An online gadget brand needs a pocket quadcopter with a camera for beginners and gift buyers, who fly it indoors and want to take the video home on a card. It sells for about US$35 with a separate handset, which is not part of this job. The aircraft should cost no more than US$14 to make, at 200,000 a year.

It travels by post in a soft pouch, with its propellers on and turned any way. Beginners crash, so bent blades and broken arms are the returns to avoid. Buyers should be able to change a propeller by hand.

The maker moulds plastic toys. Its presses do not fill a shell with walls thinner than 0.95 mm, and all wires are soldered by hand at benches.

| Need | Target or limit |
|---|---|
| Room in the pouch | 80 × 80 × 27 mm |
| Mass, ready to fly | at most 22 g |
| Battery supply | 3.7 V |
| Power in hover | 7.4 W |
| Flight on one charge, filming | 0.07 h |
| Recharge | within 50 minutes, from 5 V |
| Charging plug, supplied by the brand | 2.5 × 0.7 mm barrel |
| Video | 640 × 480, on a microSD card (11 × 15 × 1 mm) that the user can take out |
| Radio reach in the open | 30 m at 2.4 GHz |
| Air temperature | 5 to 35 °C |
| Drop onto a wooden floor | 1 m, still flies |
| Battery transport | UN 38.3 |

## Design

## What the pouch and the battery leave

The pouch limits the propellers, and the propellers set the power. At the 22 g limit each rotor lifts 5.5 g, so I aim lower, at 16.5 g. With walls that fill and a cell that lasts, my estimate comes to 19.5 g, or 4.9 g a rotor. I size the drives for that.

Flight loads on the structure are small: 8 g of thrust is 0.08 N, and over the 10.5 mm of arm outside the body it gives 0.8 N mm. The 1 m drop matters more: 0.0195 kg × 9.81 × 1 m = 0.19 J, perhaps on one arm.

## Four discs over a stacked body

| Choice | Taken | Rejected | Why it loses |
|---|---|---|---|
| Span | shafts 37 mm apart, 32 mm propellers, 69 mm overall | 42 and 36 mm, 78 mm overall | ideal hover power falls 11% (32/36), but only 1 mm is left each side and the blades rest on the pouch in the post |
| Body | recorder, cell and flight board stacked | cell beside recorder | 17 + 18 = 35 mm wide before walls, so more of the body lies under the discs and costs lift |
| Cell | 180 mAh, 9.6 mm thick | 200 mAh on the same footprint | about 10.7 mm thick, which makes the aircraft 27.2 mm high |
| Drive | brushed motors, direct | brushless motors | 24 switching transistors instead of 4, against a US$14 aim |

The stack gives a belly 20.6 × 25.4 mm under a round bowl of 15.7 mm radius. The aircraft stands on the belly; the motor cages end 5.9 mm above the floor. The discs overlap the bowl by about 5.5 mm along each arm, which costs some lift.

## Lift from a 6 mm motor

All four rotors are alike apart from their hand.

| Each rotor | Needs | Has |
|---|---|---|
| Hover, about 33,000 rpm | 0.2 mN m | 0.25 mN m rated |
| Full throttle, 42,000 rpm | 0.3 mN m | 0.4 mN m peak |

Full throttle is therefore for bursts. The winding runs at 70,000 rpm without load. At 42,000 rpm its back-EMF is 3.7 × 42/70 = 2.2 V, which leaves 1.5 V to drive current. There is no reducer, and two sintered bushes in the motor carry the shaft.

I estimate 8 g of thrust a rotor at full throttle, or 8/4.9 = 1.6 times the weight. On the poorest assumptions it is 1.3.

At peak the motors take 4 × 0.85 = 3.4 A, and radio and recorder add 0.19 A. The cell gives 4.5 A, but the switched rail is laid out for 3.5 A, so the firmware, which is not written yet, must ramp the throttle to keep the four peaks from coinciding. The slide switch is rated for 50 mA, so it only works a transistor that cuts the whole rail.

## Holding the motors without screws

Each can stands on ledges in a cage of three legs and a lead duct. The legs close to 5.86 mm on the 6.0 mm can. The upper frame's cap grips the top between two ribs, also 5.86 mm apart, and stops 0.15 mm above the can.

A loop on each cap snaps 0.25 mm over a tab on the lower shell. This needs no hardware at the arm tips. The loop's legs are free for 2.65 mm above the bar so that they can spring. I estimate 3 N and 40 MPa in them, to be tested.

Joined, the two half arms make a hollow section 5.9 mm high, with the motor leads inside.

## One clamp for canopy, board and frame

Four 1.2 × 5 mm screws rise from wells beside the belly, through towers and flight board, into the canopy's bosses. They clamp the board between tower and boss. The canopy's arches lie 0.1 mm over the arms, so the same screws keep the frame from lifting off.

The recorder board lies on ledges at the bottom with its parts underneath, so the cell rests on a flat, insulated face. Above the cell, a 3 mm foam pad is squeezed into 2.5 mm. The card enters through the side wall and stands about 2.5 mm out, enough to pull.

## Pieces and processes

At this volume moulds pay for every ABS and PP piece. To keep them cheap, nearly all openings are shaped so that they need no slide.

| Piece | Material | Process and what it asks |
|---|---|---|
| Lower shell | ABS | injection moulded; 0.95 mm walls, one slide for the card slot |
| Upper frame | ABS | injection moulded, straight pull; fed at each cap; the pods' outer radius of 4.3 mm gives walls of 1.2 mm; recesses behind the loops' legs leave 0.95 mm and keep a 0.5 mm gap there; the loops themselves are only 0.8 mm thick, so the moulder must show that they fill, or I thicken them and work out their spring again |
| Canopy | ABS | injection moulded, straight pull; notches open at the rim; a lip 0.32 mm proud keeps 0.95 mm in the two posts beside the charge socket, which would otherwise thin to 0.64 mm to clear the flight board |
| Lens surround | ABS | injection moulded; two splits for the ring's groove |
| Propellers, two of each hand | PP | injection moulded, parted along the blade edges, which are about 0.4 mm thick |
| Flight and recorder boards | FR4, 0.8 mm | etched, parts placed by machine |
| Insulating film | PET | die cut, self-adhesive |
| Pad | foam | die cut, self-adhesive |

Bought: motors, cell with protection board and thermistor, camera module with ribbon, charge socket, slide switch, card socket and screws.

## Wires that stay out of the blades

Two 0.5 mm leads leave each motor downward into 1.55 mm of free height, climb the duct and run through the arm. A 0.95 mm slot pinches the pair. They end on top of the flight board, so the operator solders all motors from one side before the frame goes on. There are no plugs, which saves mass and cost, but a new motor needs an iron.

Three wires join the recorder to the flight board. The antenna is a quarter wave, 300/2.45/4 = 31 mm, curled under the canopy.

## Order of assembly and service

1. Glue the camera into the lens surround, solder its ribbon and the three wires to the recorder and cover the joints with film.
2. Lower recorder and camera into the shell.
3. Tape and solder the cell under the flight board, then lower both.
4. Press in the motors, and solder their leads and the recorder's wires.
5. Snap on the frame, fit the canopy and drive four screws.
6. Press on the propellers. Pips on propeller A match dimples on its two arms.

The propellers are only pressed on, so that the user can change them by hand; the force is to be tested. The cell is soldered and is a workshop job.

## Check against the brief

| Target | Verdict |
|---|---|
| 80 × 80 × 27 mm | met: about 69 × 69 × 26.1 mm, blades at any angle |
| 22 g | met by estimate: 19.5 g, above my own 16.5 g aim |
| 3.7 V | met: one lithium polymer cell |
| 7.4 W in hover | missed: the motors alone take 4 × 0.545 A × 3.7 V = 8.1 W, and the electronics 0.7 W more when filming, 8.8 W in all. Walls and pouch leave no cheap cure, so I ask the buyer: would 8.8 W do? |
| 0.07 h, filming | to be tested: 0.18 Ah × 3.7 V / 8.8 W = 0.076 h with all the charge used, so 0.07 h takes 92% of it. A 150 mAh cell, 8 mm thick, would make the aircraft lighter but give only 0.15 Ah / 2.19 A = 0.068 h, even with all its charge used |
| 50 minutes' recharge | to be tested: 0.18 Ah / 0.31 A = 35 minutes, plus the taper at the end and, after a flight, the wait until the cell has cooled to 44 °C |
| Barrel plug | to be tested with the brand's plug: the 2.6 mm bore and 0.65 mm pin suit it, but a grip more than 5.6 mm across stops 0.4 mm short, on the switch's knob |
| Video on a card | to be tested: camera and 11.5 × 1.1 mm slot suit, but the recorder's firmware is still to be written |
| 30 m reach | to be tested |
| 5 to 35 °C | missed by estimate on hot days, and to be tested: at 35 °C the cell would reach 35 + 23 = 58 °C or more, but the aircraft lands at 55 °C, to stay under the 60 °C that is usual for lithium polymer. This cuts the flight short once the air is above 25 to 32 °C, so I ask the buyer: would that do? |
| 1 m drop | to be tested, along with crashes that may bend blades or break arms |
| Propeller changed by hand | to be tested: the force to press it on and pull it off |
| UN 38.3 | to be tested: the cell supplier must show the report |
| 200,000 a year | to be tested on the moulds and the line |
| US$14 | not costed; pieces, bought parts and labour must be added up before release; brushed motors, snap joints and simple moulds serve it |

The weak spots:

- **Heat.** The recorder sits right under the cell. I estimate the cell at 23 to 30 K over the air, so up to 65 °C on a 35 °C day. Measure it on the first article. The charger waits until the cell is below 44 °C. The flight controller reads the same thermistor, and at 55 °C it stops filming and lands, to stay under 60 °C; by my estimate this shortens the flight once the air is above 55 − 30 = 25 °C, or at best 55 − 23 = 32 °C.
- **Thrust.** It is calculated, not measured, and the 3 g over my aim uses up part of the margin: full thrust is 4 × 8/19.5 = 1.6 times the weight, or 1.3 on the poorest assumptions.
- **Propeller fit.** The hub bore needs ±0.03 mm, checked with pin gauges.

I hold the release of the model that follows for the costing and for the buyer's answers on hover power and on shorter flights in hot air: it has no cure for the 1.4 W above the target, nor for the cell's heat.

design.py (build123d, millimetres) builds the pieces and their assembly, and ends with product, the parts list, where each made piece names the folder of its shop programs. Its other words: bodies: what moves as one, the first standing still; joins: how the copies of a body hold; joints: a tree, each at 0 in the pose drawn; holds_by: the pair that keeps a setting, or hand, or load; flexible: thin and springy; stops: copies that meet at the end of a range; cables: drawn only; order: each copy with the way it comes from, and how far; show: about six seconds of the product at work; yearly: how many are made in a year; spec: the ratings, loads, sizes and flows of such a product; drives: what moves each axis; balances: it walks, flies, swims or balances; tolerances: datums, sizes and fits that matter, by piece. Part 1 of 2:

FILE: design.py
"""Nano camera quadcopter. The lens looks along -y and the belly stands on z = 0."""

import math
from functools import cache

from build123d import *


# Airframe
MOTOR_PITCH = 37
ARM_R = MOTOR_PITCH / math.sqrt(2)  # from the centre to each shaft
ARM_ANGLES = {"front left": -45, "front right": -135, "rear right": 135, "rear left": 45}
CLOCKWISE = ("front left", "rear right")  # seen from above; these take propeller A
BLADE_ANGLES = {"front left": 135, "front right": 48, "rear right": 39, "rear left": 141}
WALL = 0.95
DRAFT = 1.5
HIDDEN_DRAFT, BORE_DRAFT = 0.7, 0.6  # of ribs and bosses, and of bores
INNER_BLEND = 0.3
SHUT_OFF = 3  # draft of notches, where steel shuts on steel
SEAM_Z = 15.6
SEAM_GAP = 0.1  # the canopy seats on its bosses and stands this far off the shells
BODY_R = 15.7

# Lower shell
BOWL_Z, BOWL_DRAFT, BOWL_EDGE = 11.3, 3.6, 0.7
BELLY_W, BELLY_L, BELLY_CORNER, BELLY_EDGE = 20.6, 25.4, 2.5, 1.3
BELLY_LEAD = 0.5  # leads the recorder and the cell into the belly
NOSE_W, NOSE_Z, NOSE_CORNER, NOSE_BLEND = 11.2, 0.6, 0.6, 0.8
GUIDE_X, GUIDE_Y, GUIDE_W = 4.1, -12.3, 1.4  # ribs behind the lens surround's flanges
STOP_X, STOP_Y = 5.2, -10.5  # two ribs key the recorder board and end the cell's bay
SIDE_LEDGE_Y, REAR_LEDGE_X, LEDGE_L = -7, 5, 1.05  # ribs under the recorder board
PEG_X, PEG_D, PEG_Z, PEG_LEAD, PEG_PLAY = 13.7, 1.2, 17.8, 0.3, 0.2  # two pegs locate the flight board on the towers
PROP_Y, PROP_PLAY = 12.4, 0.1  # a rib under the switch takes a push on the charge plug
SPRUE_DIMPLE_D, SPRUE_DIMPLE_DEPTH = 2.6, 0.2  # under the belly
SLIDER_NOTCH_W, SLIDER_NOTCH_Z = 4.2, 14.3
LAMP_NOTCH_W, LAMP_NOTCH_Z = 3.5, 14.9
CARD_Y, CARD_SLOT_W, CARD_SLOT_H, CARD_SLOT_FLARE = 4.3, 11.5, 1.1, 20  # for a microSD card, 11 x 15 x 1

# Arms and pods
ARM_W, ARM_BOTTOM_Z, ARM_TOP_Z = 5.6, 13.3, 19.2
ARM_LOWER_EDGE, ARM_UPPER_EDGE, ARM_BLEND = 0.4, 2.1, 0.6
ARM_ROOT_R = 13.8  # the arms' side walls end here, inside the canopy
POD_R, POD_BORE_R = 4.3, 3.1
POD_STEP_Z, POD_STEP_H, POD_STEP_EDGE, POD_NECK_R = 18, 0.45, 0.7, 4.05
WINDOW_Z, WINDOW_END, SILL_EDGE, BRIDGE_W, BRIDGE_EDGE = 20.6, 0.4, 0.25, 2.9, 0.9
CAP_R, CAP_Z, CAP_EDGE, CAP_HOLE_D = 2.9, 22.3, 0.5, 3.5
SEAT_DRAFT, BORE_LEAD = 0.9, 0.3
MOTOR_GRIP, GRIP_RIB_W, MOTOR_LEAD_IN = 0.14, 0.8, 0.6  # two ribs stand this much closer than the can, which springs the cap oval
CAGE_GRIP = 0.14  # the cage's legs close in this much on the can's lower end
CAGE_R, CAGE_Z, CAGE_FLOOR, CAGE_EDGE, CAGE_DRAFT = 3.9, 5.9, 1.05, 0.45, 0.6
LEG_W, LEG_BLEND, LEG_EDGE, MOTOR_LEDGE_R = 2.6, 0.8, 0.5, 2.7
DUCT_W, DUCT_REACH, DUCT_CORNER, DUCT_LEAD = 4.0, 4.9, 1.0, 0.6
CLIP_R, CLIP_SLOT, CLIP_LEAD = 19.5, 0.95, 0.25  # a slotted rib in each arm pinches the motor's two leads
ARM_DIMPLE_R, ARM_DIMPLE_D, ARM_DIMPLE_DEPTH = 19, 0.9, 0.1  # on the arms that take propeller A; the gates lie on the caps
CROSS_BLEND = 4  # between the frame's spokes

# Latches at the arm tips
TAB_R, TAB_W, TAB_Z, TAB_LEAD = 4.8, 3.9, 14.45, 0.35
TAB_CROWN_R = 3.3  # the tab meets the bar in the middle, so that bar, legs and ring all share the bending
LOOP_INNER_R, LOOP_R, LOOP_W, LOOP_WINDOW_W = 4.55, 5.35, 6.4, 4.4  # the loop springs 0.25 over the tab, with 3 N and 40 MPa in its legs
LOOP_ROOT_Z, LOOP_RELIEF_R = 17, 4.05  # a recess behind each leg frees it up to here
LOOP_SHOULDER_Z, LOOP_TOP_Z = 17.3, 17.9
LOOP_CORNER, LOOP_EDGE = 1.0, 0.3
LOOP_LEAD_W, LOOP_LEAD_H, LATCH_PLAY = 0.25, 0.5, 0.1

# Canopy
CROWN_Z, RIM_Z, SKIRT_DRAFT, RIM_EDGE, HUMP_BLEND = 22.5, 19.9, 3, 0.5, 0.6
ARM_HUMP = (3.2, 22.3, 13)  # radius, height at the rim, slope
SOCKET_HUMP = (3.5, 22.4, 3.5)
SOCKET_NOTCH_W = 4  # close round the socket, so that it takes a lift on the plug
CUFF_R, CUFF_T = 15.9, 0.4  # the lip round each arm
POST_LIP, POST_LIP_W = 0.32, 8  # stands out from the skirt, so that the two posts beside the socket keep a full wall
BOARD_ROOM = 0.35  # a rebate behind the two posts beside the socket clears the flight board's rear edge and the roots of its tabs

# Screws
SCREW_X, SCREW_Y = 11.8, 3.8
SCREW_D, SCREW_L, SCREW_HEAD_D, SCREW_HEAD_H = 1.2, 5, 2.3, 1.0
SCREW_POINT_L, SCREW_HEAD_EDGE, SCREW_CROSS = 0.8, 0.4, (1.2, 0.3, 0.6)
SCREW_PILOT_D, SCREW_CLEAR_D, SCREW_TIP_ROOM, SCREW_LEAD = 0.95, 1.5, 0.55, 0.2
WELL_D, WELL_STRETCH, WELL_FLOOR = 2.6, 0.6, 1.5  # the wells are drawn out toward the wall, so that it does not sink
CANOPY_BOSS_D, TIE_RIB_T, TIE_SETBACK = 2.9, 0.9, 0.3

# Lens surround and camera
LENS_Z, LENS_FRONT_Y = 5, -16.6
STRIP_TOP_W, STRIP_END_D, STRIP_PLAY = 8.0, 7.5, 0.1
FLANGE_LAP, FLANGE_Z, CAMERA_PLAY = 0.5, 3.6, 0.1  # the flanges also keep the camera's block upright
RING_D, RING_L, RING_EDGE, RING_STEP, GROOVE_W, GROOVE_DEPTH = 7.0, 0.6, 0.2, 0.05, 0.6, 0.2
RECESS_D, RECESS_DEPTH, RECESS_TAPER, APERTURE_D, APERTURE_L = 3.6, 0.7, 0.1, 1.5, 0.6
CAMERA_SEAT_Y = -13.4
CAMERA_W, CAMERA_T, BARREL_D, BARREL_L, BARREL_PLAY, BARREL_LEAD = 6, 2, 5, 1.7, 0.2, 0.3
GLASS_D, GLASS_T = 1.2, 0.9
RIBBON_W, RIBBON_T, RIBBON_BEND, RIBBON_END_Y = 6, 0.1, 0.6, 1
RIBBON_WAYS, RIBBON_PITCH, RIBBON_TAIL_L, RIBBON_FLARE_L = 20, 0.5, 2, 2.2

# Motor, 6 x 12 coreless
MOTOR_D, MOTOR_L, MOTOR_RIM, MOTOR_SHOULDER = 6, 12, 0.7, 0.45
MOTOR_PLAY = 0.15  # the can stands on the cage's ledges, and this far under the cap
MOTOR_Z = CAP_Z - WALL - MOTOR_PLAY  # its front face
MOTOR_END_Z = MOTOR_Z - MOTOR_L - MOTOR_RIM
SHAFT_D, SHAFT_L, SHAFT_CHAMFER, SHAFT_PLAY, END_PLAY = 0.8, 4.8, 0.1, 0.03, 0.05
CRIMP_W, CRIMP_H, CRIMP_EDGE = 0.8, 0.6, 0.15
CAN_T, NOSE_D, NOSE_H, SLEEVE_D = 0.25, 2.2, 0.4, 1.8
MAGNET_D, MAGNET_L, BUSH_L = 4.2, 8, 1.2
MAGNET_Z, FACE_T, SLEEVE_L, SLEEVE_RELIEF_D = -0.8, 0.35, 9, 1.1
WINDING_D, WINDING_T, WINDING_Z, WINDING_L, WINDING_FLOOR = 5.2, 0.35, -1, 8.8, 0.7
COMMUTATOR_D, COMMUTATOR_L, BRUSH_T, BRUSH_H = 1.3, 1.6, 0.2, 0.8
END_CAP_Z, END_CAP_L, END_CAP_FLOOR = -12.3, 2, 0.6

# Propellers
HUB_D, HUB_Z, HUB_H, HUB_DOME = 2.7, 22, 4.1, 0.8
HUB_BORE_D, HUB_GRIP_L, HUB_GUIDE_D, HUB_LEAD = 0.75, 1.8, 0.82, 0.2  # only the top of the bore grips, so that a thumb presses it on
HUB_BORE_TOLERANCE = 0.03  # each way, checked with pin gauges
PIP_R, PIP_D, PIP_Z, PIP_H = 3.2, 0.8, 2.5, 0.5
BLADE_R = 16
BLADE_TRAILING = [(0.6, -0.6), (2.5, -1.35), (6, -2.25), (10, -2.75), (13, -2.75), (15.2, -2.45)]  # radius, across
BLADE_TIP = [(15.8, -2.15), (BLADE_R, -1.3), (15.7, 0.1), (15, 1.3), (14, 2.15), (12.6, 2.5)]
BLADE_LEADING = [(10, 2.5), (6, 2.15), (2.5, 1.55), (0.6, 1.05)]
# Radius; trailing and leading edge, each across and above the hub's foot; thickness; camber
BLADE_SECTIONS = [
    (0.5, (-0.8, 1.2), (1.3, 3.1), 1.1, 0.05),
    (2.5, (-1.6, 1.35), (1.8, 2.95), 0.9, 0.15),
    (6, (-2.5, 1.35), (2.4, 2.95), 0.8, 0.3),
    (10, (-3.0, 1.5), (2.8, 2.85), 0.8, 0.35),
    (13.5, (-3.0, 1.8), (2.8, 2.85), 0.8, 0.3),
    (16.4, (-2.9, 2.1), (2.6, 2.9), 0.4, 0.2),
]
BLADE_LAND = 0.3  # blades and their edges are as thin as the melt fills

# Flight board
BOARD_Z, BOARD_T = 16, 0.8
BOARD_TOP_Z = BOARD_Z + BOARD_T
BOARD_R, BOARD_FLAT_R, BOARD_REAR_R = 14.4, 13.5, 14.65
LAMP_ANGLES, LAMP_TAB_W, LAMP_TAB_R = (70, 110), 3.2, 16.3
BOARD_CORNER, BOARD_HOLE_D = 0.5, 1.6
LEAD_PAD_R, LEAD_PAD_PITCH, LEAD_HOLE_D, CELL_HOLE_D = 12.3, 1.6, 0.5, 0.8
CELL_PADS, THERMISTOR_PAD = [(5.1, 9.2), (6.2, 11.2)], (-6.2, 11.2)  # plus and minus
LINK_PADS = [(x, -9.7) for x in (3.9, 5.1, 6.3)]  # trigger, ground and supply
LINK_NOTCH = (3, -10.6)  # the corner of the step through which the recorder's wires come up
ANTENNA_PAD = (-0.9, -12.7)
SOCKET_D, SOCKET_FLAT, SOCKET_BORE_D, SOCKET_PIN_D, SOCKET_FRONT_Y = 3.8, 0.15, 2.6, 0.65, 16.1  # for a 2.5 x 0.7 barrel plug
SOCKET_L, SOCKET_DEPTH, SOCKET_PIN_L, SOCKET_PLINTH_W, SOCKET_PLINTH_L = 7.5, 6, 5.2, 4, 4.5
SOCKET_LEGS = [(x, 9.1) for x in (-1.3, 1.3)]  # centre pin and sleeve, soldered through the board
SOCKET_LEG, SOCKET_HOLE_D = (0.5, 0.25, 1.2), 0.7
SOCKET_TAG, SWITCH_TAG = (1.3, 1.4, 0.2), (0.4, 1, 0.15)
SOCKET_TAGS = [(x, 11.9) for x in (-2.85, 2.85)]  # the shell's anchors
SWITCH_PINS = (-2.25, 0.75, 2.25)
SWITCH_W, SWITCH_L, SWITCH_H, SWITCH_FRONT_Y = 6.7, 2.6, 1.4, 14
SWITCH_PEGS = [(x, SWITCH_FRONT_Y - 1.27) for x in (-1.5, 1.5)]
SWITCH_PEG_D, SWITCH_PEG_L, SWITCH_HOLE_D, SWITCH_ANCHOR, SWITCH_ANCHOR_PITCH = 0.75, 0.5, 0.9, (0.6, 0.4, 0.15), 2.2
SLIDER_W, SLIDER_H, SLIDER_L, SLIDER_TRAVEL, SLIDER_EDGE = 1.5, 1.15, 2.5, 1.6, 0.2
SLIDER_ROOT_L, SLIDER_PLAY = 1.75, 0.05

# Recorder board, cell and pads
RECORDER_W, RECORDER_L, RECORDER_CORNER, RECORDER_Z = 18, 22.8, 1.6, 2.8
RECORDER_FRONT_Y, RECORDER_PLAY = -11.05, 0.15
RECORDER_TOP_Z = RECORDER_Z + BOARD_T
LINK_LANDS = [(x, -9.1) for x in (6.1, 7.1, 8.1)]  # under the recorder, in the order of the flight board's pads
CARD_SOCKET_W, CARD_SOCKET_L, CARD_SOCKET_H, CARD_SOCKET_X = 11.95, 11.45, 1.55, -2.3
CARD_ROOM_W, CARD_ROOM_H, CARD_FLOOR, CARD_STOP, CARD_LEAD = 11.2, 0.9, 0.4, 1, 0.15
FILM_W, FILM_L, FILM_T, FILM_Y, DIE_CORNER = 17.6, 21.6, 0.2, 0.45, 1
FILM_Z = RECORDER_TOP_Z + RIBBON_T  # the film is drawn flat, at the height of the ribbon that it covers
CELL_W, CELL_L, CELL_T, CELL_EDGE = 17, 19, 9.6, 1
CELL_HEAD_L, CELL_HEAD_W, CELL_HEAD_T = 2, 15, 7.2  # the protection board under its tape
CELL_Y, CELL_Z = -0.45, FILM_Z + FILM_T  # the pack, 21 x 17, lies in a bay of 22.1 x 18.4
PAD_W, PAD_L, PAD_T = 8, 12, 3  # the pad is drawn free, though cell and flight board squeeze it to 2.5
MOTOR_LEAD_D, CELL_LEAD_D, THERMISTOR_LEAD_D, LINK_D, ANTENNA_D = 0.5, 0.8, 0.5, 0.5, 0.5

BOTTOM = (Align.CENTER, Align.CENTER, Align.MIN)
TOP = (Align.CENTER, Align.CENTER, Align.MAX)
SCREW_PLACES = [(sx * SCREW_X, sy * SCREW_Y) for sx in (1, -1) for sy in (1, -1)]
SCREW_SEAT_Z = BOARD_Z - WELL_FLOOR
SCREW_R = math.hypot(SCREW_X, SCREW_Y)
SOCKET_Z = BOARD_TOP_Z + SOCKET_D / 2


def lean(height, degrees):
    return height * math.tan(math.radians(degrees))


def near(a, b):
    return abs(a - b) < 0.01


def radius_of(point):
    return math.hypot(point.X, point.Y)


def polar(radius, degrees):
    return radius * math.cos(math.radians(degrees)), radius * math.sin(math.radians(degrees))


def on_arm(arm, along, across=0.0, z=0.0):
    """A point given along an arm from the aircraft's centre, and across it."""
    return tuple(Vector(along, across, z).rotate(Axis.Z, ARM_ANGLES[arm]))


def radial_plane(angle):
    """An upright sketch plane just inside the rim, facing outward."""
    return Plane(origin=(*polar(BODY_R - 2 * WALL, angle), 0), x_dir=(*polar(1, angle + 90), 0), z_dir=(*polar(1, angle), 0))


def pod_places():
    return PolarLocations(ARM_R, 4, 45)


def screw_rays():
    """The screws' places, each with its x pointing away from the centre."""
    return Locations(*[Location((x, y), math.degrees(math.atan2(y, x))) for x, y in SCREW_PLACES])


def edges_between(part, first, second):
    """The edges where faces of two kinds meet."""
    ours, theirs = (part.faces().filter_by(kind).edges() for kind in (first, second))
    return [e for e in ours if any(e.is_same(o) for o in theirs)]


# ---------------------------------------------------------------- Lower shell


@cache
def bowl_cone(inset=0.0):
    """The cone on which the bowl, the nose and the lens strip lie."""
    with BuildPart() as cone:
        Cone(BODY_R - inset - lean(SEAM_Z, BOWL_DRAFT), BODY_R - inset, SEAM_Z, align=BOTTOM)
    return cone.part


@cache
def hull(inset=0.0):
    """Bowl, belly and nose: the outside, or with an inset the room within."""
    top, grow = BOWL_Z + inset + BOWL_EDGE, 2 * lean(inset + BOWL_EDGE, DRAFT) - 2 * inset
    with BuildPart() as nose:
        with BuildSketch(Plane.XY.offset(top)):
            Rectangle(NOSE_W + grow, 2 * BODY_R, align=(Align.CENTER, Align.MAX))
        extrude(amount=NOSE_Z + inset - top, taper=DRAFT)
        add(bowl_cone(inset), mode=Mode.INTERSECT)
        if not inset:
            corners = [e for e in nose.edges() if e.bounding_box().size.Z > 1 and e.center().Y < -1]
            sole = [e for e in nose.edges().group_by(Axis.Z)[0] if e.center().Y < -1]
            fillet(corners + sole, NOSE_CORNER)
    with BuildPart() as belly:
        with BuildSketch(Plane.XY.offset(top)):
            RectangleRounded(BELLY_W + grow, BELLY_L + grow, BELLY_CORNER - inset)
        extrude(amount=inset - top, taper=DRAFT)
        fillet(belly.edges().group_by(Axis.Z)[0], BELLY_EDGE - inset)
        if inset:
            with BuildSketch(Plane.XY.offset(BOWL_Z + inset)):
                RectangleRounded(BELLY_W + 2 * (BELLY_LEAD - inset), BELLY_L + 2 * (BELLY_LEAD - inset), BELLY_CORNER + 2 * BELLY_LEAD)
            extrude(amount=-2 * BELLY_LEAD, taper=40)
        else:
            add(nose_blends(top))
        add(nose.part)
    with BuildPart() as body:
        add(bowl_cone(inset))
        split(bisect_by=Plane.XY.offset(BOWL_Z + inset))
        fillet(body.edges().group_by(Axis.Z)[0], INNER_BLEND if inset else BOWL_EDGE)
        add(belly.part)
    return body.part


def nose_blends(top):
    """The coves between the nose's sides and the belly's front; they fade out above the belly's rounded edge."""
    with BuildPart() as blends:
        for z, size in ((BELLY_EDGE, NOSE_BLEND / 3), (top, NOSE_BLEND)):
            x, y = (half + lean(z - BOWL_Z, DRAFT) - 0.02 for half in (NOSE_W / 2, BELLY_L / 2))
            with BuildSketch(Plane.XY.offset(z)), Locations((x, -y)):
                Rectangle(2 * size, 2 * size)
                with Locations((size, -size)):
                    Circle(size, mode=Mode.SUBTRACT)
        loft()
        mirror(about=Plane.YZ)
    return blends.part


@cache
def lower_pod():
    """Outside of one arm's underside, ring and cage; +x points outward from the motor's axis."""
    depth, length = SEAM_Z - ARM_BOTTOM_Z, ARM_R - BODY_R + WALL
    with BuildPart() as pod:
        with BuildSketch(Plane.XY.offset(SEAM_Z)) as plan:
            Circle(POD_R)
            Rectangle(length, ARM_W, align=(Align.MAX, Align.CENTER))
            fillet([v for v in plan.vertices() if -POD_R < v.X < 0], ARM_BLEND)
        extrude(amount=-depth, taper=DRAFT)
        fillet([e for e in pod.edges().group_by(Axis.Z)[0] if e.center().X > 1 - length], ARM_LOWER_EDGE)
        top = ARM_BOTTOM_Z + ARM_LOWER_EDGE
        with BuildSketch(Plane.XY.offset(top)) as cross:
            Rectangle(3 * CAGE_R, LEG_W)
            Rectangle(LEG_W, 3 * CAGE_R)
            Circle(CAGE_R, mode=Mode.INTERSECT)
            Rectangle(DUCT_REACH, DUCT_W, align=(Align.MAX, Align.CENTER))
            fillet([v for v in cross.vertices() if radius_of(v) > DUCT_REACH], DUCT_CORNER)
            fillet([v for v in cross.vertices() if near(radius_of(v), CAGE_R) and near(min(abs(v.X), abs(v.Y)), LEG_W / 2)], LEG_EDGE)
            fillet(cross.vertices().sort_by(radius_of)[:2], LEG_BLEND)
            fillet([v for v in cross.vertices() if near(v.X, -LEG_W / 2) and near(abs(v.Y), DUCT_W / 2)], LEG_BLEND / 2)
        extrude(amount=CAGE_Z - top, taper=CAGE_DRAFT)
        fillet(pod.edges().group_by(Axis.Z)[0], CAGE_EDGE)
    return pod.part


@cache
def lower_pod_room():
    """The motor's bore with its lead-in and ledge, the lead duct, and the channel in the arm with its clip."""
    floor, channel_z, duct_x = CAGE_Z + CAGE_FLOOR, ARM_BOTTOM_Z + WALL, WALL - DUCT_REACH
    with BuildPart() as clip:
        with BuildSketch(Plane.YZ.offset(CLIP_R - ARM_R)):
            root, top = CLIP_SLOT / 2, SEAM_Z - SEAM_GAP
            mouth = root + lean(top - channel_z, BORE_DRAFT)
            Polygon((root, channel_z), (ARM_W / 2, channel_z), (ARM_W / 2, top), (mouth + CLIP_LEAD, top), (mouth, top - CLIP_LEAD), align=None)
            mirror(about=Plane.YZ)
        extrude(amount=WALL / 2, both=True)
    with BuildPart() as room:
        with BuildSketch(Plane.XZ):
            Polygon((0, floor), (MOTOR_LEDGE_R - lean(MOTOR_END_Z - floor, DRAFT), floor), (MOTOR_LEDGE_R, MOTOR_END_Z), ((MOTOR_D - CAGE_GRIP) / 2, MOTOR_END_Z),
                    (POD_BORE_R, SEAM_Z - 2 * BORE_LEAD), (POD_BORE_R + BORE_LEAD, SEAM_Z), (0, SEAM_Z), align=None)
        revolve(axis=Axis.Z)
        with BuildSketch(Plane.XY.offset(SEAM_Z)):
            RectangleRounded(-duct_x, DUCT_W - 2 * WALL, INNER_BLEND, align=(Align.MAX, Align.CENTER))
        extrude(amount=floor - SEAM_Z, taper=BORE_DRAFT)
        with BuildSketch(Plane.XY.offset(SEAM_Z)):
            Rectangle(ARM_R - BODY_R + 3 * WALL, ARM_W - 2 * WALL, align=(Align.MAX, Align.CENTER))
        extrude(amount=channel_z - SEAM_Z, taper=DRAFT)
        with BuildSketch(Plane.XY.offset(channel_z)), Locations((duct_x, 0)):  # the duct's mouth slopes into the channel
            Rectangle(2 * DUCT_LEAD, DUCT_W - 2 * WALL + DUCT_LEAD)
        extrude(amount=-0.9 * DUCT_LEAD, taper=45)
        add(clip.part, mode=Mode.SUBTRACT)
    return room.part


@cache
def latch_tab():
    with BuildPart() as tab:
        with Locations((TAB_R - TAB_CROWN_R, 0, TAB_Z)):
            Cylinder(TAB_CROWN_R, SEAM_Z - TAB_Z, align=BOTTOM)
        chamfer(tab.edges().group_by(Axis.Z)[-1], TAB_LEAD)
        with Locations((POD_BORE_R, 0, 0)):
            Box(TAB_R, TAB_W, CAP_Z, align=(Align.MIN, Align.CENTER, Align.MIN), mode=Mode.INTERSECT)
    return tab.part


def strip_outline(grow=0.0, top=SEAM_Z):
    """The lens strip seen from the front."""
    r = STRIP_END_D / 2 + grow
    half = r + (STRIP_TOP_W - STRIP_END_D) / 2 * (top - LENS_Z) / (SEAM_Z - LENS_Z)
    with BuildSketch() as outline:
        with BuildLine():
            Polyline((-r, LENS_Z), (-half, top), (half, top), (r, LENS_Z))
            ThreePointArc((r, LENS_Z), (0, LENS_Z - r), (-r, LENS_Z))
        make_face()
    return outline.sketch


def notch(width, z, rise, angle):
    """A radial notch through the rim: its closed end lies at z, and it opens out over rise."""
    flare = lean(abs(rise), SHUT_OFF)
    with BuildPart() as cutter:
        with BuildSketch(radial_plane(angle)):
            corners = [(-width / 2, z), (width / 2, z), (width / 2 + flare, z + rise), (-width / 2 - flare, z + rise)]
            Polygon(*corners[:: 1 if rise > 0 else -1], align=None)
        extrude(amount=3 * WALL)
    return cutter.part


@cache
def lower_openings():
    """The slot for the lens strip, and the notches for the slider and the lamps."""
    with BuildPart() as openings:
        extrude(Plane.XZ.offset(WALL / 2 - GUIDE_Y) * strip_outline(STRIP_PLAY, SEAM_Z + 1), amount=GUIDE_Y - LENS_FRONT_Y, dir=(0, -1, 0))
        add(notch(SLIDER_NOTCH_W, SLIDER_NOTCH_Z, 2, 90))
        for angle in LAMP_ANGLES:
            add(notch(LAMP_NOTCH_W, LAMP_NOTCH_Z, 2, angle))
    return openings.part


def card_slot(beyond=0.0):
    """In line with the card socket's mouth and flared outward; beyond carries it on straight."""
    with BuildPart() as slot:
        with BuildSketch(Plane.YZ.offset(-RECORDER_W / 2)):
            with Locations((CARD_Y, RECORDER_Z - CARD_FLOOR - CARD_ROOM_H / 2)):
                RectangleRounded(CARD_SLOT_W, CARD_SLOT_H, INNER_BLEND / 2)
        extrude(amount=-WALL / 2)
        extrude(slot.faces().sort_by(Axis.X)[0], amount=WALL, taper=-CARD_SLOT_FLARE)
        if beyond:
            extrude(slot.faces().sort_by(Axis.X)[0], amount=beyond)
    return slot.part


@cache
def lower_bosses():
    """The four screw towers, each tied to the bowl's wall."""
    foot = BOWL_Z + WALL / 2
    with BuildPart() as bosses:
        with Locations(*[(x, y, foot) for x, y in SCREW_PLACES]):
            top_r = WELL_D / 2 + WALL
            Cone(top_r + lean(BOARD_Z - foot, DRAFT), top_r, BOARD_Z - foot, align=BOTTOM)
        with BuildSketch(Plane.XY.offset(foot)):
            with screw_rays():
                Rectangle(BODY_R - WALL * 0.75 - SCREW_R, WELL_D + WALL, align=(Align.MIN, Align.CENTER))
        extrude(amount=SEAM_Z - foot, taper=HIDDEN_DRAFT)
    return bosses.part


@cache
def cell_stop():
    """A rib on the belly's front wall, with a round nose toward the cell and a sloping top."""
    foot, top, length = WALL * 0.75, BOWL_Z + WALL - BELLY_LEAD, BELLY_L / 2 - WALL * 0.6 + STOP_Y
    with BuildPart() as stop:
        with BuildSketch(Plane.XY.offset(foot)) as plan:
            with Locations((0, STOP_Y)):
                Rectangle(WALL, length, align=(Align.CENTER, Align.MAX))
            fillet(plan.vertices().group_by(Axis.Y)[-1], INNER_BLEND)
        extrude(amount=top - foot, taper=BORE_DRAFT)
        split(bisect_by=Plane(origin=(0, STOP_Y - length, top), z_dir=(0, 1, 1)), keep=Keep.BOTTOM)
    return stop.part


def make_lower_shell():
    with BuildPart() as shell:
        add(hull())
        with pod_places():
            add(lower_pod())
            add(latch_tab())
        add(hull(WALL), mode=Mode.SUBTRACT)
        with pod_places():
            add(lower_pod_room(), mode=Mode.SUBTRACT)
        add(lower_openings(), mode=Mode.SUBTRACT)
        add(card_slot(), mode=Mode.SUBTRACT)

        # Guides behind the lens surround, stops for the cell, and ledges for the recorder board
        with BuildSketch(Plane.XY.offset(WALL / 2)):
            with Locations((0, GUIDE_Y + WALL / 2)), GridLocations(2 * GUIDE_X, 0, 2, 1):
                Rectangle(GUIDE_W, WALL)
        extrude(amount=BOWL_Z, taper=BORE_DRAFT)
        with Locations((STOP_X, 0), (-STOP_X, 0)):
            add(cell_stop())
        with BuildSketch(Plane.XY.offset(RECORDER_Z)):
            with Locations((0, SIDE_LEDGE_Y)), GridLocations(BELLY_W - 2 * WALL - LEDGE_L, 0, 2, 1):
                Rectangle(LEDGE_L + WALL / 4, WALL)
            with Locations((0, (BELLY_L - LEDGE_L) / 2 - WALL)), GridLocations(2 * REAR_LEDGE_X, 0, 2, 1):
                Rectangle(WALL, LEDGE_L + WALL / 4)
        extrude(amount=WALL * 0.75 - RECORDER_Z, taper=-HIDDEN_DRAFT)

        # Pegs for the flight board, each tied to the wall, and the rib under the switch
        foot, wall_r = BOWL_Z + WALL / 2, BODY_R - WALL * 0.75
        with PolarLocations(PEG_X, 2), Locations((0, 0, foot)):
            Cone(PEG_D / 2 + lean(BOARD_Z - foot, HIDDEN_DRAFT), PEG_D / 2 - lean(PEG_Z - BOARD_Z, HIDDEN_DRAFT), PEG_Z - foot, align=BOTTOM)
        chamfer(shell.edges().filter_by(GeomType.CIRCLE).group_by(Axis.Z)[-1], PEG_LEAD)
        with BuildSketch(Plane.XY.offset(BOARD_Z - SWITCH_H - PROP_PLAY)):
            with PolarLocations(PEG_X, 2):
                Rectangle(wall_r - PEG_X, WALL, align=(Align.MIN, Align.CENTER))
            with Locations((0, PROP_Y)):
                Rectangle(WALL, wall_r - PROP_Y, align=(Align.CENTER, Align.MIN))
        extrude(amount=foot - BOARD_Z + SWITCH_H + PROP_PLAY, taper=-HIDDEN_DRAFT)
        add(notch(SLIDER_NOTCH_W, SLIDER_NOTCH_Z, 2, 90), mode=Mode.SUBTRACT)

        # Screw towers with wells from below
        add(lower_bosses())
        with BuildSketch(Plane.XY.offset(SCREW_SEAT_Z)):
            with screw_rays(), Locations((WELL_STRETCH / 2, 0)):
                SlotCenterToCenter(WELL_STRETCH, WELL_D)
        extrude(amount=BOWL_Z - SCREW_SEAT_Z, taper=-HIDDEN_DRAFT, mode=Mode.SUBTRACT)
        with Locations(*[(x, y, SCREW_SEAT_Z) for x, y in SCREW_PLACES]):
            Cylinder(SCREW_CLEAR_D / 2, WELL_FLOOR, align=BOTTOM, mode=Mode.SUBTRACT)

        Cone(SPRUE_DIMPLE_D / 2, SPRUE_DIMPLE_D / 2 - SPRUE_DIMPLE_DEPTH, SPRUE_DIMPLE_DEPTH, align=BOTTOM, mode=Mode.SUBTRACT)
    return shell.part


# ---------------------------------------------------------------- Upper frame


def arch(grow=0.0, foot=SEAM_Z):
    """The section of an arm's top, grown or shrunk all round."""
    half, top = ARM_W / 2 + grow, ARM_TOP_Z + grow
    low, high = half + lean(SEAM_Z - foot, SHUT_OFF), half - lean(top - SEAM_Z, SHUT_OFF)
    with BuildSketch() as section:
        Polygon((-low, foot), (low, foot), (high, top), (-high, top), align=None)
        fillet(section.vertices().group_by(Axis.Y)[-1], ARM_UPPER_EDGE + grow)
    return section.sketch


@cache
def latch_loop():
    """The stirrup that hangs from the cap and snaps under the lower shell's tab."""
    root = POD_R - WALL / 2
    with BuildPart() as loop:
        with BuildSketch(Plane.XZ) as section:
            Polygon((root, ARM_BOTTOM_Z), (LOOP_R, ARM_BOTTOM_Z), (LOOP_R, LOOP_SHOULDER_Z), (root, LOOP_TOP_Z), align=None)
            fillet(section.vertices().group_by(Axis.X)[-1].sort_by(Axis.Y)[-1], LOOP_CORNER)
        revolve(axis=Axis.Z)
        Box(2 * LOOP_R, LOOP_W, CAP_Z, align=(Align.MIN, Align.CENTER, Align.MIN), mode=Mode.INTERSECT)
        fillet(loop.edges().group_by(Axis.Z)[0].filter_by(GeomType.LINE), LOOP_CORNER)
        outer = [e for e in loop.edges() if near(radius_of(e.center()), LOOP_R) and e.center().Z < SEAM_Z]
        fillet(outer, LOOP_EDGE)
        with BuildSketch(Plane.YZ):
            with Locations((0, TAB_Z - LATCH_PLAY)):
                Rectangle(LOOP_WINDOW_W, LOOP_TOP_Z, align=(Align.CENTER, Align.MIN))
        extrude(amount=2 * LOOP_R, mode=Mode.SUBTRACT)
        with BuildSketch(Plane.XZ):  # room for the lower shell's ring, with a lead-in
            Polygon((0, ARM_BOTTOM_Z), (LOOP_INNER_R + LOOP_LEAD_W, ARM_BOTTOM_Z), (LOOP_INNER_R, ARM_BOTTOM_Z + LOOP_LEAD_H), (LOOP_INNER_R, SEAM_Z), (0, SEAM_Z), align=None)
        revolve(axis=Axis.Z, mode=Mode.SUBTRACT)
    return loop.part


@cache
def loop_relief():
    """The recess behind each leg of the loop, round at its top."""
    with BuildPart() as relief:
        with BuildSketch(Plane.XZ) as section:
            Polygon((LOOP_RELIEF_R, SEAM_Z), (LOOP_INNER_R, SEAM_Z), (LOOP_INNER_R, LOOP_ROOT_Z), (LOOP_RELIEF_R, LOOP_ROOT_Z), align=None)
            fillet(section.vertices().group_by(Axis.Y)[-1], 0.45 * (LOOP_INNER_R - LOOP_RELIEF_R))
        revolve(axis=Axis.Z)
        Box(2 * LOOP_R, LOOP_W, CAP_Z, align=(Align.MIN, Align.CENTER, Align.MIN), mode=Mode.INTERSECT)
        Box(4 * LOOP_R, LOOP_WINDOW_W, CAP_Z, align=BOTTOM, mode=Mode.SUBTRACT)
    return relief.part


@cache
def upper_pod():
    """Outside of one arm's top and its motor cap; +x points outward from the motor's axis."""
    neck_z = POD_STEP_Z + POD_STEP_H
    with BuildPart() as cap:
        with BuildSketch(Plane.XY.offset(WINDOW_Z)):
            Circle(CAP_R)
        extrude(amount=CAP_Z - WINDOW_Z, taper=DRAFT)
        fillet(cap.edges().group_by(Axis.Z)[-1], CAP_EDGE)
    with BuildPart() as windows:
        with BuildSketch(Plane.YZ):
            for side in (1, -1):
                with Locations((side * (BRIDGE_W / 2 + POD_R / 2), WINDOW_Z)):
                    RectangleRounded(POD_R, POD_R, WINDOW_END, align=(Align.CENTER, Align.MIN))
        extrude(amount=2 * POD_R, both=True)
    with BuildPart() as pod:
        with BuildSketch(Plane.XZ) as profile:
            Polygon((0, SEAM_Z), (POD_R, SEAM_Z), (POD_R - lean(POD_STEP_Z - SEAM_Z, DRAFT), POD_STEP_Z), (POD_NECK_R, neck_z),
                    (POD_NECK_R - lean(CAP_Z - neck_z, DRAFT), CAP_Z), (0, CAP_Z), align=None)
            fillet([v for v in profile.vertices() if SEAM_Z < v.Y < WINDOW_Z], POD_STEP_EDGE)
            fillet(profile.vertices().group_by(Axis.Y)[-1].sort_by(Axis.X)[-1], BRIDGE_EDGE)
        revolve(axis=Axis.Z)
        extrude(Plane.YZ * arch(), amount=ARM_R - ARM_ROOT_R, dir=(-1, 0, 0))
        fillet([e for e in pod.edges(Select.NEW) if e.center().Z > SEAM_Z + 0.1 and e.center().X > -2 * POD_R], ARM_BLEND)
        add(windows.part, mode=Mode.SUBTRACT)
        sills = [e for e in pod.edges(Select.NEW) if near(e.center().Z, WINDOW_Z) and radius_of(e.center()) > POD_NECK_R - 0.3]
        fillet(sills, SILL_EDGE)
        add(cap.part)
    return pod.part


@cache
def upper_pod_room():
    """The motor's seat with its two ribs, the hole for the propeller's hub, and the channel in the arm."""
    with BuildPart() as room:
        with BuildSketch(Plane.XZ):
            roof = CAP_Z - WALL
            Polygon((0, SEAM_Z), (POD_BORE_R + BORE_LEAD, SEAM_Z), (POD_BORE_R, SEAM_Z + BORE_LEAD), (POD_BORE_R - lean(roof - SEAM_Z, SEAT_DRAFT), roof),
                    (CAP_HOLE_D / 2, roof), (CAP_HOLE_D / 2 - lean(WALL, DRAFT), CAP_Z), (0, CAP_Z), align=None)
        revolve(axis=Axis.Z)
        extrude(Plane.YZ * arch(-WALL), amount=ARM_R - ARM_ROOT_R, dir=(-1, 0, 0))
        with BuildSketch(Plane.YZ):
            tip = (MOTOR_D - MOTOR_GRIP) / 2
            Polygon((tip, CAP_Z), (tip, SEAM_Z + 2 * MOTOR_LEAD_IN), (POD_NECK_R, SEAM_Z - 2 * MOTOR_LEAD_IN), (POD_NECK_R, CAP_Z), align=None)
            mirror(about=Plane.YZ)
        extrude(amount=GRIP_RIB_W / 2, both=True, mode=Mode.SUBTRACT)
    return room.part


def make_upper_frame():
    plate_z = ARM_TOP_Z - WALL
    with BuildPart() as frame:
        with pod_places():
            add(upper_pod())
            add(latch_loop())
            add(upper_pod_room(), mode=Mode.SUBTRACT)
            add(loop_relief(), mode=Mode.SUBTRACT)

        # The cross that joins the arms over the flight board
        with BuildSketch(Plane.XY.offset(plate_z)) as cross:
            for angle in (45, -45):
                Rectangle(2 * ARM_ROOT_R, ARM_W - 2 * WALL, rotation=angle)
            fillet([v for v in cross.vertices() if radius_of(v) < ARM_W], CROSS_BLEND)
        extrude(amount=WALL)

        with Locations(*[on_arm(arm, ARM_DIMPLE_R, z=ARM_TOP_Z) for arm in CLOCKWISE]):
            Cone(ARM_DIMPLE_D / 2 - ARM_DIMPLE_DEPTH, ARM_DIMPLE_D / 2, ARM_DIMPLE_DEPTH, align=TOP, mode=Mode.SUBTRACT)
    return frame.part


# ---------------------------------------------------------------- Canopy


@cache
def dome(inset=0.0):
    """The canopy with its five humps: the outside, or with an inset the room within."""
    foot, rise = SEAM_Z + SEAM_GAP, CROWN_Z - RIM_Z
    rim_r = BODY_R - lean(RIM_Z - foot, SKIRT_DRAFT)
    sphere_r = (rim_r**2 + rise**2) / (2 * rise)
    centre_z, reach = CROWN_Z - sphere_r, BODY_R + 2
    with BuildPart() as body:
        with BuildSketch(Plane.XZ):
            with Locations((0, centre_z)):
                Circle(sphere_r - inset)
            with Locations((0, foot)):
                Rectangle(reach, CROWN_Z, align=Align.MIN, mode=Mode.INTERSECT)
        revolve(axis=Axis.Z)
        for angle, (radius, height, slope) in [*((a, ARM_HUMP) for a in ARM_ANGLES.values()), (90, SOCKET_HUMP)]:
            way = Vector(*polar(math.cos(math.radians(slope)), angle), math.sin(math.radians(slope)))
            centre = Vector(*polar(rim_r, angle), height - radius / math.cos(math.radians(slope)))
            with BuildSketch(Plane(origin=centre + way, x_dir=Vector(*polar(1, angle + 90)).cross(way), z_dir=way)):
                Circle(radius - inset)
            extrude(amount=-0.7 * BODY_R)
        with Locations((0, 0, foot)):
            Cone(BODY_R - inset, BODY_R - inset - lean(10, SKIRT_DRAFT), 10, align=BOTTOM, mode=Mode.INTERSECT)
        if not inset:
            fillet(edges_between(body, GeomType.CYLINDER, GeomType.SPHERE), HUMP_BLEND)
            skirt = body.faces().filter_by(GeomType.CONE)
            fillet([e for e in skirt.edges() if e.bounding_box().min.Z > foot + 1], RIM_EDGE)
    return body.part


@cache
def canopy_openings():
    """Arches over the arms, and notches for the charge socket and the lamp tabs."""
    half, foot = SOCKET_NOTCH_W / 2, SEAM_Z - 1
    with BuildPart() as openings:
        for angle in ARM_ANGLES.values():
            plane = radial_plane(angle)
            extrude(plane * arch(SEAM_GAP, foot), amount=3 * WALL, dir=plane.z_dir)
        with BuildSketch(Plane.XZ.offset(2 * WALL - BODY_R)):
            with BuildLine():
                flare = lean(SOCKET_Z - foot, SHUT_OFF)
                Polyline((-half, SOCKET_Z), (-half - flare, foot), (half + flare, foot), (half, SOCKET_Z))
                ThreePointArc((half, SOCKET_Z), (0, SOCKET_Z + half), (-half, SOCKET_Z))
            make_face()
        extrude(amount=3 * WALL, dir=(0, 1, 0))
        for angle in LAMP_ANGLES:
            add(notch(LAMP_NOTCH_W, BOARD_TOP_Z + SEAM_GAP, -2, angle))
    return openings.part


def make_canopy():
    with BuildPart() as bosses:
        height = CROWN_Z - BOARD_TOP_Z
        with Locations(*[(x, y, BOARD_TOP_Z) for x, y in SCREW_PLACES]):
            Cone(CANOPY_BOSS_D / 2, CANOPY_BOSS_D / 2 + lean(height, HIDDEN_DRAFT), height, align=BOTTOM)
        with BuildSketch(Plane.XY.offset(CROWN_Z)):
            with screw_rays():
                Rectangle(BODY_R - SCREW_R, TIE_RIB_T, align=(Align.MIN, Align.CENTER))
        extrude(amount=TIE_SETBACK - height, taper=BORE_DRAFT)
        add(dome(WALL / 2), mode=Mode.INTERSECT)
    with BuildPart() as cuffs:
        for angle in ARM_ANGLES.values():
            plane = radial_plane(angle)
            extrude(plane * arch(SEAM_GAP + CUFF_T, SEAM_Z + SEAM_GAP), amount=3 * WALL, dir=plane.z_dir)
        Cylinder(CUFF_R, CROWN_Z, align=BOTTOM, mode=Mode.INTERSECT)
    with BuildPart() as lip:
        rise = BOARD_TOP_Z + WALL - SEAM_Z
        with Locations((0, 0, SEAM_Z + SEAM_GAP)):
            Cone(BODY_R + POST_LIP, BODY_R + POST_LIP - lean(rise, SKIRT_DRAFT), rise, align=BOTTOM)
        Box(POST_LIP_W, 2 * BODY_R, CROWN_Z, align=(Align.CENTER, Align.MIN, Align.MIN), mode=Mode.INTERSECT)
    with BuildPart() as canopy:
        add(dome())
        add(cuffs.part)
        add(lip.part)
        add(dome(WALL), mode=Mode.SUBTRACT)
        add(canopy_openings(), mode=Mode.SUBTRACT)
        with BuildSketch(Plane.XY.offset(BOARD_TOP_Z + SEAM_GAP)):
            Circle(BOARD_REAR_R + BOARD_ROOM)
            Polygon((0, 0), *[polar(2 * BODY_R, angle) for angle in LAMP_ANGLES], align=None, mode=Mode.INTERSECT)
        extrude(amount=SEAM_Z - BOARD_TOP_Z - SEAM_GAP, taper=-SKIRT_DRAFT, mode=Mode.SUBTRACT)
        add(bosses.part)
        with Locations(*[(x, y, BOARD_TOP_Z) for x, y in SCREW_PLACES]):
            depth = SCREW_SEAT_Z + SCREW_L + SCREW_TIP_ROOM - BOARD_TOP_Z
            Cylinder(SCREW_PILOT_D / 2, depth, align=BOTTOM, mode=Mode.SUBTRACT)
            Cone(SCREW_PILOT_D / 2 + SCREW_LEAD, SCREW_PILOT_D / 2, SCREW_LEAD, align=BOTTOM, mode=Mode.SUBTRACT)
    return canopy.part


# ---------------------------------------------------------------- Lens surround


def make_lens_surround():
    back = GUIDE_Y - STRIP_PLAY
    with BuildPart() as flanges:  # they run behind the nose's wall
        with BuildSketch(Plane.XZ.offset(-back)):
            add(strip_outline(FLANGE_LAP))
            Rectangle(CAMERA_W + CAMERA_PLAY, SEAM_Z, align=(Align.CENTER, Align.MIN), mode=Mode.SUBTRACT)
            Rectangle(NOSE_W, FLANGE_Z, align=(Align.CENTER, Align.MIN), mode=Mode.SUBTRACT)
        extrude(amount=back - LENS_FRONT_Y, dir=(0, -1, 0))
        add(bowl_cone(WALL + STRIP_PLAY), mode=Mode.INTERSECT)
    with BuildPart() as surround:
        extrude(Plane.XZ.offset(-back) * strip_outline(), amount=back - LENS_FRONT_Y, dir=(0, -1, 0))
        add(bowl_cone(), mode=Mode.INTERSECT)
        add(bowl_cone(WALL + STRIP_PLAY), mode=Mode.SUBTRACT)
        add(flanges.part)

        # The stepped ring, which also holds the camera's barrel
        lens_axis = Axis((0, 0, LENS_Z), (0, 1, 0))
        step_y, floor_y = LENS_FRONT_Y + RING_L, LENS_FRONT_Y + RECESS_DEPTH
        with BuildSketch(Plane.XY.offset(LENS_Z)) as ring:
            r = RING_D / 2
            Polygon((0, LENS_FRONT_Y), (r, LENS_FRONT_Y), (r, step_y), (r - GROOVE_DEPTH, step_y + GROOVE_W / 2), (r + RING_STEP, step_y + GROOVE_W),
                    (r + RING_STEP + lean(CAMERA_SEAT_Y - step_y - GROOVE_W, DRAFT), CAMERA_SEAT_Y), (0, CAMERA_SEAT_Y), align=None)
            fillet([v for v in ring.vertices() if v.X > 0 and v.Y < CAMERA_SEAT_Y - 1], RING_EDGE)
        revolve(axis=lens_axis)
        with BuildSketch(Plane.XY.offset(LENS_Z)):
            bore_r, bore_y = (BARREL_D + BARREL_PLAY) / 2, floor_y + APERTURE_L
            Polygon((0, LENS_FRONT_Y), (RECESS_D / 2, LENS_FRONT_Y), (RECESS_D / 2 - RECESS_TAPER, floor_y), (APERTURE_D / 2, floor_y), (APERTURE_D / 2, bore_y),
                    (bore_r, bore_y), (bore_r, CAMERA_SEAT_Y - BARREL_LEAD), (bore_r + BARREL_LEAD, CAMERA_SEAT_Y), (0, CAMERA_SEAT_Y), align=None)
        revolve(axis=lens_axis, mode=Mode.SUBTRACT)
    return surround.part


# ---------------------------------------------------------------- Propellers


def blade_line(section, side=0):
    """Points from the trailing to the leading edge: on the upper face (1), the lower (-1) or midway (0)."""
    x, (y0, z0), (y1, z1), thickness, camber = section
    points = []
    for share, fullness in ((0, 0), (0.15, 0.55), (0.35, 0.9), (0.6, 1), (0.85, 0.75), (1, 0)):
        z = z0 + (z1 - z0) * share + camber * fullness + side * (BLADE_LAND + (thickness - BLADE_LAND) * fullness) / 2
        points.append((y0 + (y1 - y0) * share, z))
    return points

@cache
def make_propeller_b():
    """Turns anticlockwise, seen from above."""
    with BuildPart() as blade:
        for section in BLADE_SECTIONS:
            with BuildSketch(Plane.YZ.offset(section[0])):
                with BuildLine():
                    upper, lower = blade_line(section, 1), blade_line(section, -1)
                    Spline(*lower)
                    Line(lower[-1], upper[-1])
                    Spline(*upper[::-1])
                    Line(upper[0], lower[0])
                make_face()
        loft()
        with BuildSketch():
            with BuildLine():
                Spline(*BLADE_TRAILING, *BLADE_TIP, *BLADE_LEADING)
                Line(BLADE_LEADING[-1], BLADE_TRAILING[0])
            make_face()
        extrude(amount=HUB_H, dir=(0, 0, 1), mode=Mode.INTERSECT)
    with BuildPart() as propeller:
        Cylinder(HUB_D / 2, HUB_H, align=BOTTOM, rotation=(0, 0, 90))
        fillet(propeller.edges().group_by(Axis.Z)[-1], HUB_DOME)
        with PolarLocations(0, 2):
            add(blade.part)
        Cylinder(HUB_BORE_D / 2, HUB_H, align=BOTTOM, mode=Mode.SUBTRACT)
        with BuildSketch(Plane.XZ):
            guide_r, grip_z = HUB_GUIDE_D / 2, HUB_H - HUB_GRIP_L
            Polygon((0, 0), (guide_r + HUB_LEAD, 0), (guide_r, 1.5 * HUB_LEAD), (guide_r, grip_z - HUB_LEAD), (HUB_BORE_D / 2, grip_z), (0, grip_z), align=None)
        revolve(axis=Axis.Z, mode=Mode.SUBTRACT)
    return propeller.part


def make_propeller_a():
    """Turns clockwise, seen from above."""
    with BuildPart() as propeller:
        add(make_propeller_b().mirror(Plane.XZ))
        with Locations((0, 0, PIP_Z)), PolarLocations(PIP_R, 2):
            Cone(PIP_D / 2, PIP_D / 3, PIP_H, align=BOTTOM)
    return propeller.part


# ---------------------------------------------------------------- Boards, film and pad


def flight_board_outline():
    with BuildSketch() as outline:
        Circle(BOARD_R)
        Rectangle(2 * BOARD_FLAT_R, 2 * BOARD_FLAT_R, rotation=45, mode=Mode.INTERSECT)
        with BuildLine():  # it reaches further back between the tabs, for the switch
            left, right = (polar(BOARD_REAR_R, angle) for angle in LAMP_ANGLES)
            Polyline(right, (0, 0), left)
            ThreePointArc(left, (0, BOARD_REAR_R), right)
        make_face()
        for angle in LAMP_ANGLES:
            with Locations(Location((0, 0), angle)):
                Rectangle(LAMP_TAB_R, LAMP_TAB_W, align=(Align.MIN, Align.CENTER))
        fillet([v for v in outline.vertices() if v.Y > BOARD_FLAT_R - 1 and abs(v.X) < BODY_R / 2], BOARD_CORNER)
        with Locations(LINK_NOTCH):
            RectangleRounded(BOARD_R, BOARD_R, BOARD_CORNER, align=(Align.MIN, Align.MAX), mode=Mode.SUBTRACT)
        with PolarLocations(PEG_X + PEG_D / 2, 2):
            SlotCenterToCenter(PEG_D, PEG_D + PEG_PLAY, mode=Mode.SUBTRACT)
    return outline.sketch


def lead_sides(arm):
    """The sides of an arm on which a motor's plus and minus leads run."""
    return (1, -1) if arm in CLOCKWISE else (-1, 1)


def lead_pads(arm):
    return [on_arm(arm, LEAD_PAD_R, side * LEAD_PAD_PITCH / 2)[:2] for side in lead_sides(arm)]


def make_flight_board():
    with BuildPart() as board:
        with BuildSketch():
            add(flight_board_outline())
            with Locations(*SCREW_PLACES):
                Circle(BOARD_HOLE_D / 2, mode=Mode.SUBTRACT)
            with Locations(*SOCKET_LEGS):
                Circle(SOCKET_HOLE_D / 2, mode=Mode.SUBTRACT)
            with Locations(*[pad for arm in ARM_ANGLES for pad in lead_pads(arm)], *LINK_PADS, THERMISTOR_PAD, ANTENNA_PAD):
                Circle(LEAD_HOLE_D / 2, mode=Mode.SUBTRACT)
            with Locations(*CELL_PADS):
                Circle(CELL_HOLE_D / 2, mode=Mode.SUBTRACT)
            with Locations(*SWITCH_PEGS):
                Circle(SWITCH_HOLE_D / 2, mode=Mode.SUBTRACT)
        extrude(amount=BOARD_T)
    return board.part


def recorder_board_outline():
    """A tongue at the front lies between the shell's two stop ribs."""
    front = STOP_Y + RECORDER_PLAY
    with BuildSketch() as outline:
        with Locations((0, front)):
            Rectangle(RECORDER_W, RECORDER_L / 2 - front, align=(Align.CENTER, Align.MIN))
        fillet(outline.vertices().group_by(Axis.Y)[-1], RECORDER_CORNER)
        fillet(outline.vertices().group_by(Axis.Y)[0], BOARD_CORNER)
        with Locations((0, RECORDER_FRONT_Y)):
            Rectangle(2 * (STOP_X - RECORDER_PLAY) - WALL, RECORDER_L / 2, align=(Align.CENTER, Align.MIN))
        fillet([v for v in outline.vertices() if near(v.Y, front) and abs(v.X) < STOP_X], BOARD_CORNER)
    return outline.sketch


def make_recorder_board():
    with BuildPart() as board:
        with BuildSketch():
            add(recorder_board_outline())
        extrude(amount=BOARD_T)
    return board.part


def make_insulating_film():
    with BuildPart() as film:
        with BuildSketch():
            RectangleRounded(FILM_W, FILM_L, DIE_CORNER)
        extrude(amount=FILM_T)
    return film.part


def make_foam_pad():
    with BuildPart() as pad:
        with BuildSketch():
            RectangleRounded(PAD_W, PAD_L, DIE_CORNER)
        extrude(amount=PAD_T)
    return pad.part


# ---------------------------------------------------------------- Bought units


def make_motor_can():
    """Drawn steel can with its bearing sleeve; the front face lies on z = 0."""
    length = MOTOR_L + MOTOR_RIM
    with BuildPart() as can:
        Cylinder(MOTOR_D / 2, length, align=TOP)
        fillet(can.edges().group_by(Axis.Z)[-1], MOTOR_SHOULDER)
        fillet(can.edges().group_by(Axis.Z)[0], CRIMP_EDGE)
        with Locations((0, 0, -FACE_T)):
            Cylinder(MOTOR_D / 2 - CAN_T, length, align=TOP, mode=Mode.SUBTRACT)
        Cylinder(NOSE_D / 2, NOSE_H, align=BOTTOM)
        Cylinder(SLEEVE_D / 2, SLEEVE_L, align=TOP)
        with Locations((0, 0, NOSE_H)):
            Cylinder(SHAFT_D / 2 + SHAFT_PLAY, length, align=TOP, mode=Mode.SUBTRACT)
        with Locations((0, 0, NOSE_H - BUSH_L)):  # relieved between the two bushes
            Cylinder(SLEEVE_RELIEF_D / 2, SLEEVE_L + NOSE_H - 2 * BUSH_L, align=TOP, mode=Mode.SUBTRACT)
        with Locations((0, 0, -length)), PolarLocations(MOTOR_D / 2, 4, 45):
            Box(4 * CAN_T, CRIMP_W, CRIMP_H, align=BOTTOM, mode=Mode.SUBTRACT)
    return can.part


def make_motor_magnet():
    with BuildPart() as magnet:
        with BuildSketch(Plane.XY.offset(MAGNET_Z)):
            Circle(MAGNET_D / 2)
            Circle(SLEEVE_D / 2, mode=Mode.SUBTRACT)
        extrude(amount=-MAGNET_L)
    return magnet.part


def make_motor_brush_cap():
    with BuildPart() as cap:
        with Locations((0, 0, END_CAP_Z)):
            Cylinder(MOTOR_D / 2 - CAN_T, END_CAP_L, align=BOTTOM)
        with Locations((0, 0, END_CAP_Z + END_CAP_FLOOR)):
            Cylinder(MAGNET_D / 2, END_CAP_L, align=BOTTOM, mode=Mode.SUBTRACT)
            with GridLocations(COMMUTATOR_D + BRUSH_T + 2 * SHAFT_PLAY, 0, 2, 1):  # brushes
                Box(BRUSH_T, MAGNET_D, BRUSH_H, align=BOTTOM)
    return cap.part


def make_motor_shaft():
    with BuildPart() as shaft:
        with Locations((0, 0, SHAFT_L)):
            Cylinder(SHAFT_D / 2, SHAFT_L - END_CAP_Z - END_CAP_FLOOR - END_PLAY, align=TOP)
        chamfer(shaft.edges().group_by(Axis.Z)[-1], SHAFT_CHAMFER)
    return shaft.part


def make_motor_winding():  # the copper cup on its commutator
    r, top, foot = WINDING_D / 2, WINDING_Z, WINDING_Z - WINDING_L
    with BuildPart() as cup:
        with BuildSketch(Plane.XZ):
            Polygon((SHAFT_D / 2, foot - COMMUTATOR_L), (COMMUTATOR_D / 2, foot - COMMUTATOR_L), (COMMUTATOR_D / 2, foot), (r, foot), (r, top), (r - WINDING_T, top),
                    (r - WINDING_T, foot + WINDING_FLOOR), (SHAFT_D / 2, foot + WINDING_FLOOR), align=None)
        revolve(axis=Axis.Z)
    return cup.part


def make_camera_module():
    """Sensor block and lens barrel; the block's front face lies on y = 0."""
    with BuildPart() as camera:
        Box(CAMERA_W, CAMERA_T, CAMERA_W, align=(Align.CENTER, Align.MIN, Align.CENTER))
        with BuildSketch(Plane.XZ):
            Circle(BARREL_D / 2)
        extrude(amount=BARREL_L)
        add(make_camera_lens(), mode=Mode.SUBTRACT)
    return camera.part


def make_camera_lens():
    with BuildPart() as lens:
        with BuildSketch(Plane.XZ.offset(BARREL_L - GLASS_T / 2)):
            Circle(GLASS_D / 2)
        extrude(amount=GLASS_T)
        fillet(lens.edges().group_by(Axis.Y)[0], GLASS_T / 2)
    return lens.part


def make_camera_ribbon():  # it widens to the fingers that are soldered to the recorder
    y, z, end = CAMERA_T, RECORDER_TOP_Z - LENS_Z, RIBBON_END_Y - CAMERA_SEAT_Y
    with BuildPart() as ribbon:
        with BuildSketch(Plane.YZ) as section:
            Polygon((y, CAMERA_W / 2), (y, z), (end, z), (end, z + RIBBON_T), (y + RIBBON_T, z + RIBBON_T), (y + RIBBON_T, CAMERA_W / 2), align=None)
            fillet(section.vertices().sort_by_distance((y, z))[1], RIBBON_BEND - RIBBON_T)
            fillet(section.vertices().sort_by_distance((y, z))[0], RIBBON_BEND)
        extrude(amount=RIBBON_W / 2, both=True)
        with BuildSketch(Plane.XY.offset(z)):
            half, tail = (RIBBON_WAYS + 1) * RIBBON_PITCH / 2, end - RIBBON_TAIL_L
            Polygon((0, tail - RIBBON_FLARE_L), (RIBBON_W / 2, tail - RIBBON_FLARE_L), (half, tail), (half, end), (0, end), align=None)
            mirror(about=Plane.YZ)
        extrude(amount=RIBBON_T)
    return ribbon.part


def make_cell():
    with BuildPart() as cell:
        Box(CELL_W, CELL_L, CELL_T, align=BOTTOM)
        fillet(cell.edges(), CELL_EDGE)
    return cell.part


def make_cell_protection():
    with BuildPart() as head:
        with Locations((0, (CELL_L + CELL_HEAD_L) / 2, 0)):
            Box(CELL_HEAD_W, CELL_HEAD_L, CELL_HEAD_T, align=BOTTOM)
        fillet(head.edges().filter_by(Axis.X).group_by(Axis.Y)[-1], CELL_EDGE / 2)
    return head.part


def make_charge_socket():
    """The mouth lies on y = 0, the solder face on z = 0."""
    with BuildPart() as socket:
        with BuildSketch(Plane.XZ):
            with Locations((0, SOCKET_D / 2)):
                Circle(SOCKET_D / 2 - 0.02)
            Rectangle(SOCKET_D, SOCKET_D - SOCKET_FLAT, align=(Align.CENTER, Align.MIN), mode=Mode.INTERSECT)
        extrude(amount=SOCKET_L)
        with Locations((0, SOCKET_PLINTH_L / 2 - SOCKET_L, 0)):
            Box(SOCKET_PLINTH_W, SOCKET_PLINTH_L, SOCKET_D / 2, align=BOTTOM)
        with Locations(*[(math.copysign(SOCKET_PLINTH_W + SOCKET_TAG[0], x) / 2, y - SOCKET_FRONT_Y, 0) for x, y in SOCKET_TAGS]):
            Box(*SOCKET_TAG, align=BOTTOM)
        with Locations(*[(x, y - SOCKET_FRONT_Y, 0) for x, y in SOCKET_LEGS]):
            Box(*SOCKET_LEG, align=TOP)
        with BuildSketch(Plane.XZ):
            with Locations((0, SOCKET_D / 2)):
                Circle(SOCKET_BORE_D / 2)
        extrude(amount=SOCKET_DEPTH, mode=Mode.SUBTRACT)
    return socket.part


def make_charge_socket_pin():
    with BuildPart() as pin:
        with BuildSketch(Plane.XZ.offset(SOCKET_DEPTH)):
            with Locations((0, SOCKET_D / 2)):
                Circle(SOCKET_PIN_D / 2)
        extrude(amount=-SOCKET_PIN_L)
        fillet(pin.edges().group_by(Axis.Y)[-1], 0.4 * SOCKET_PIN_D)
    return pin.part
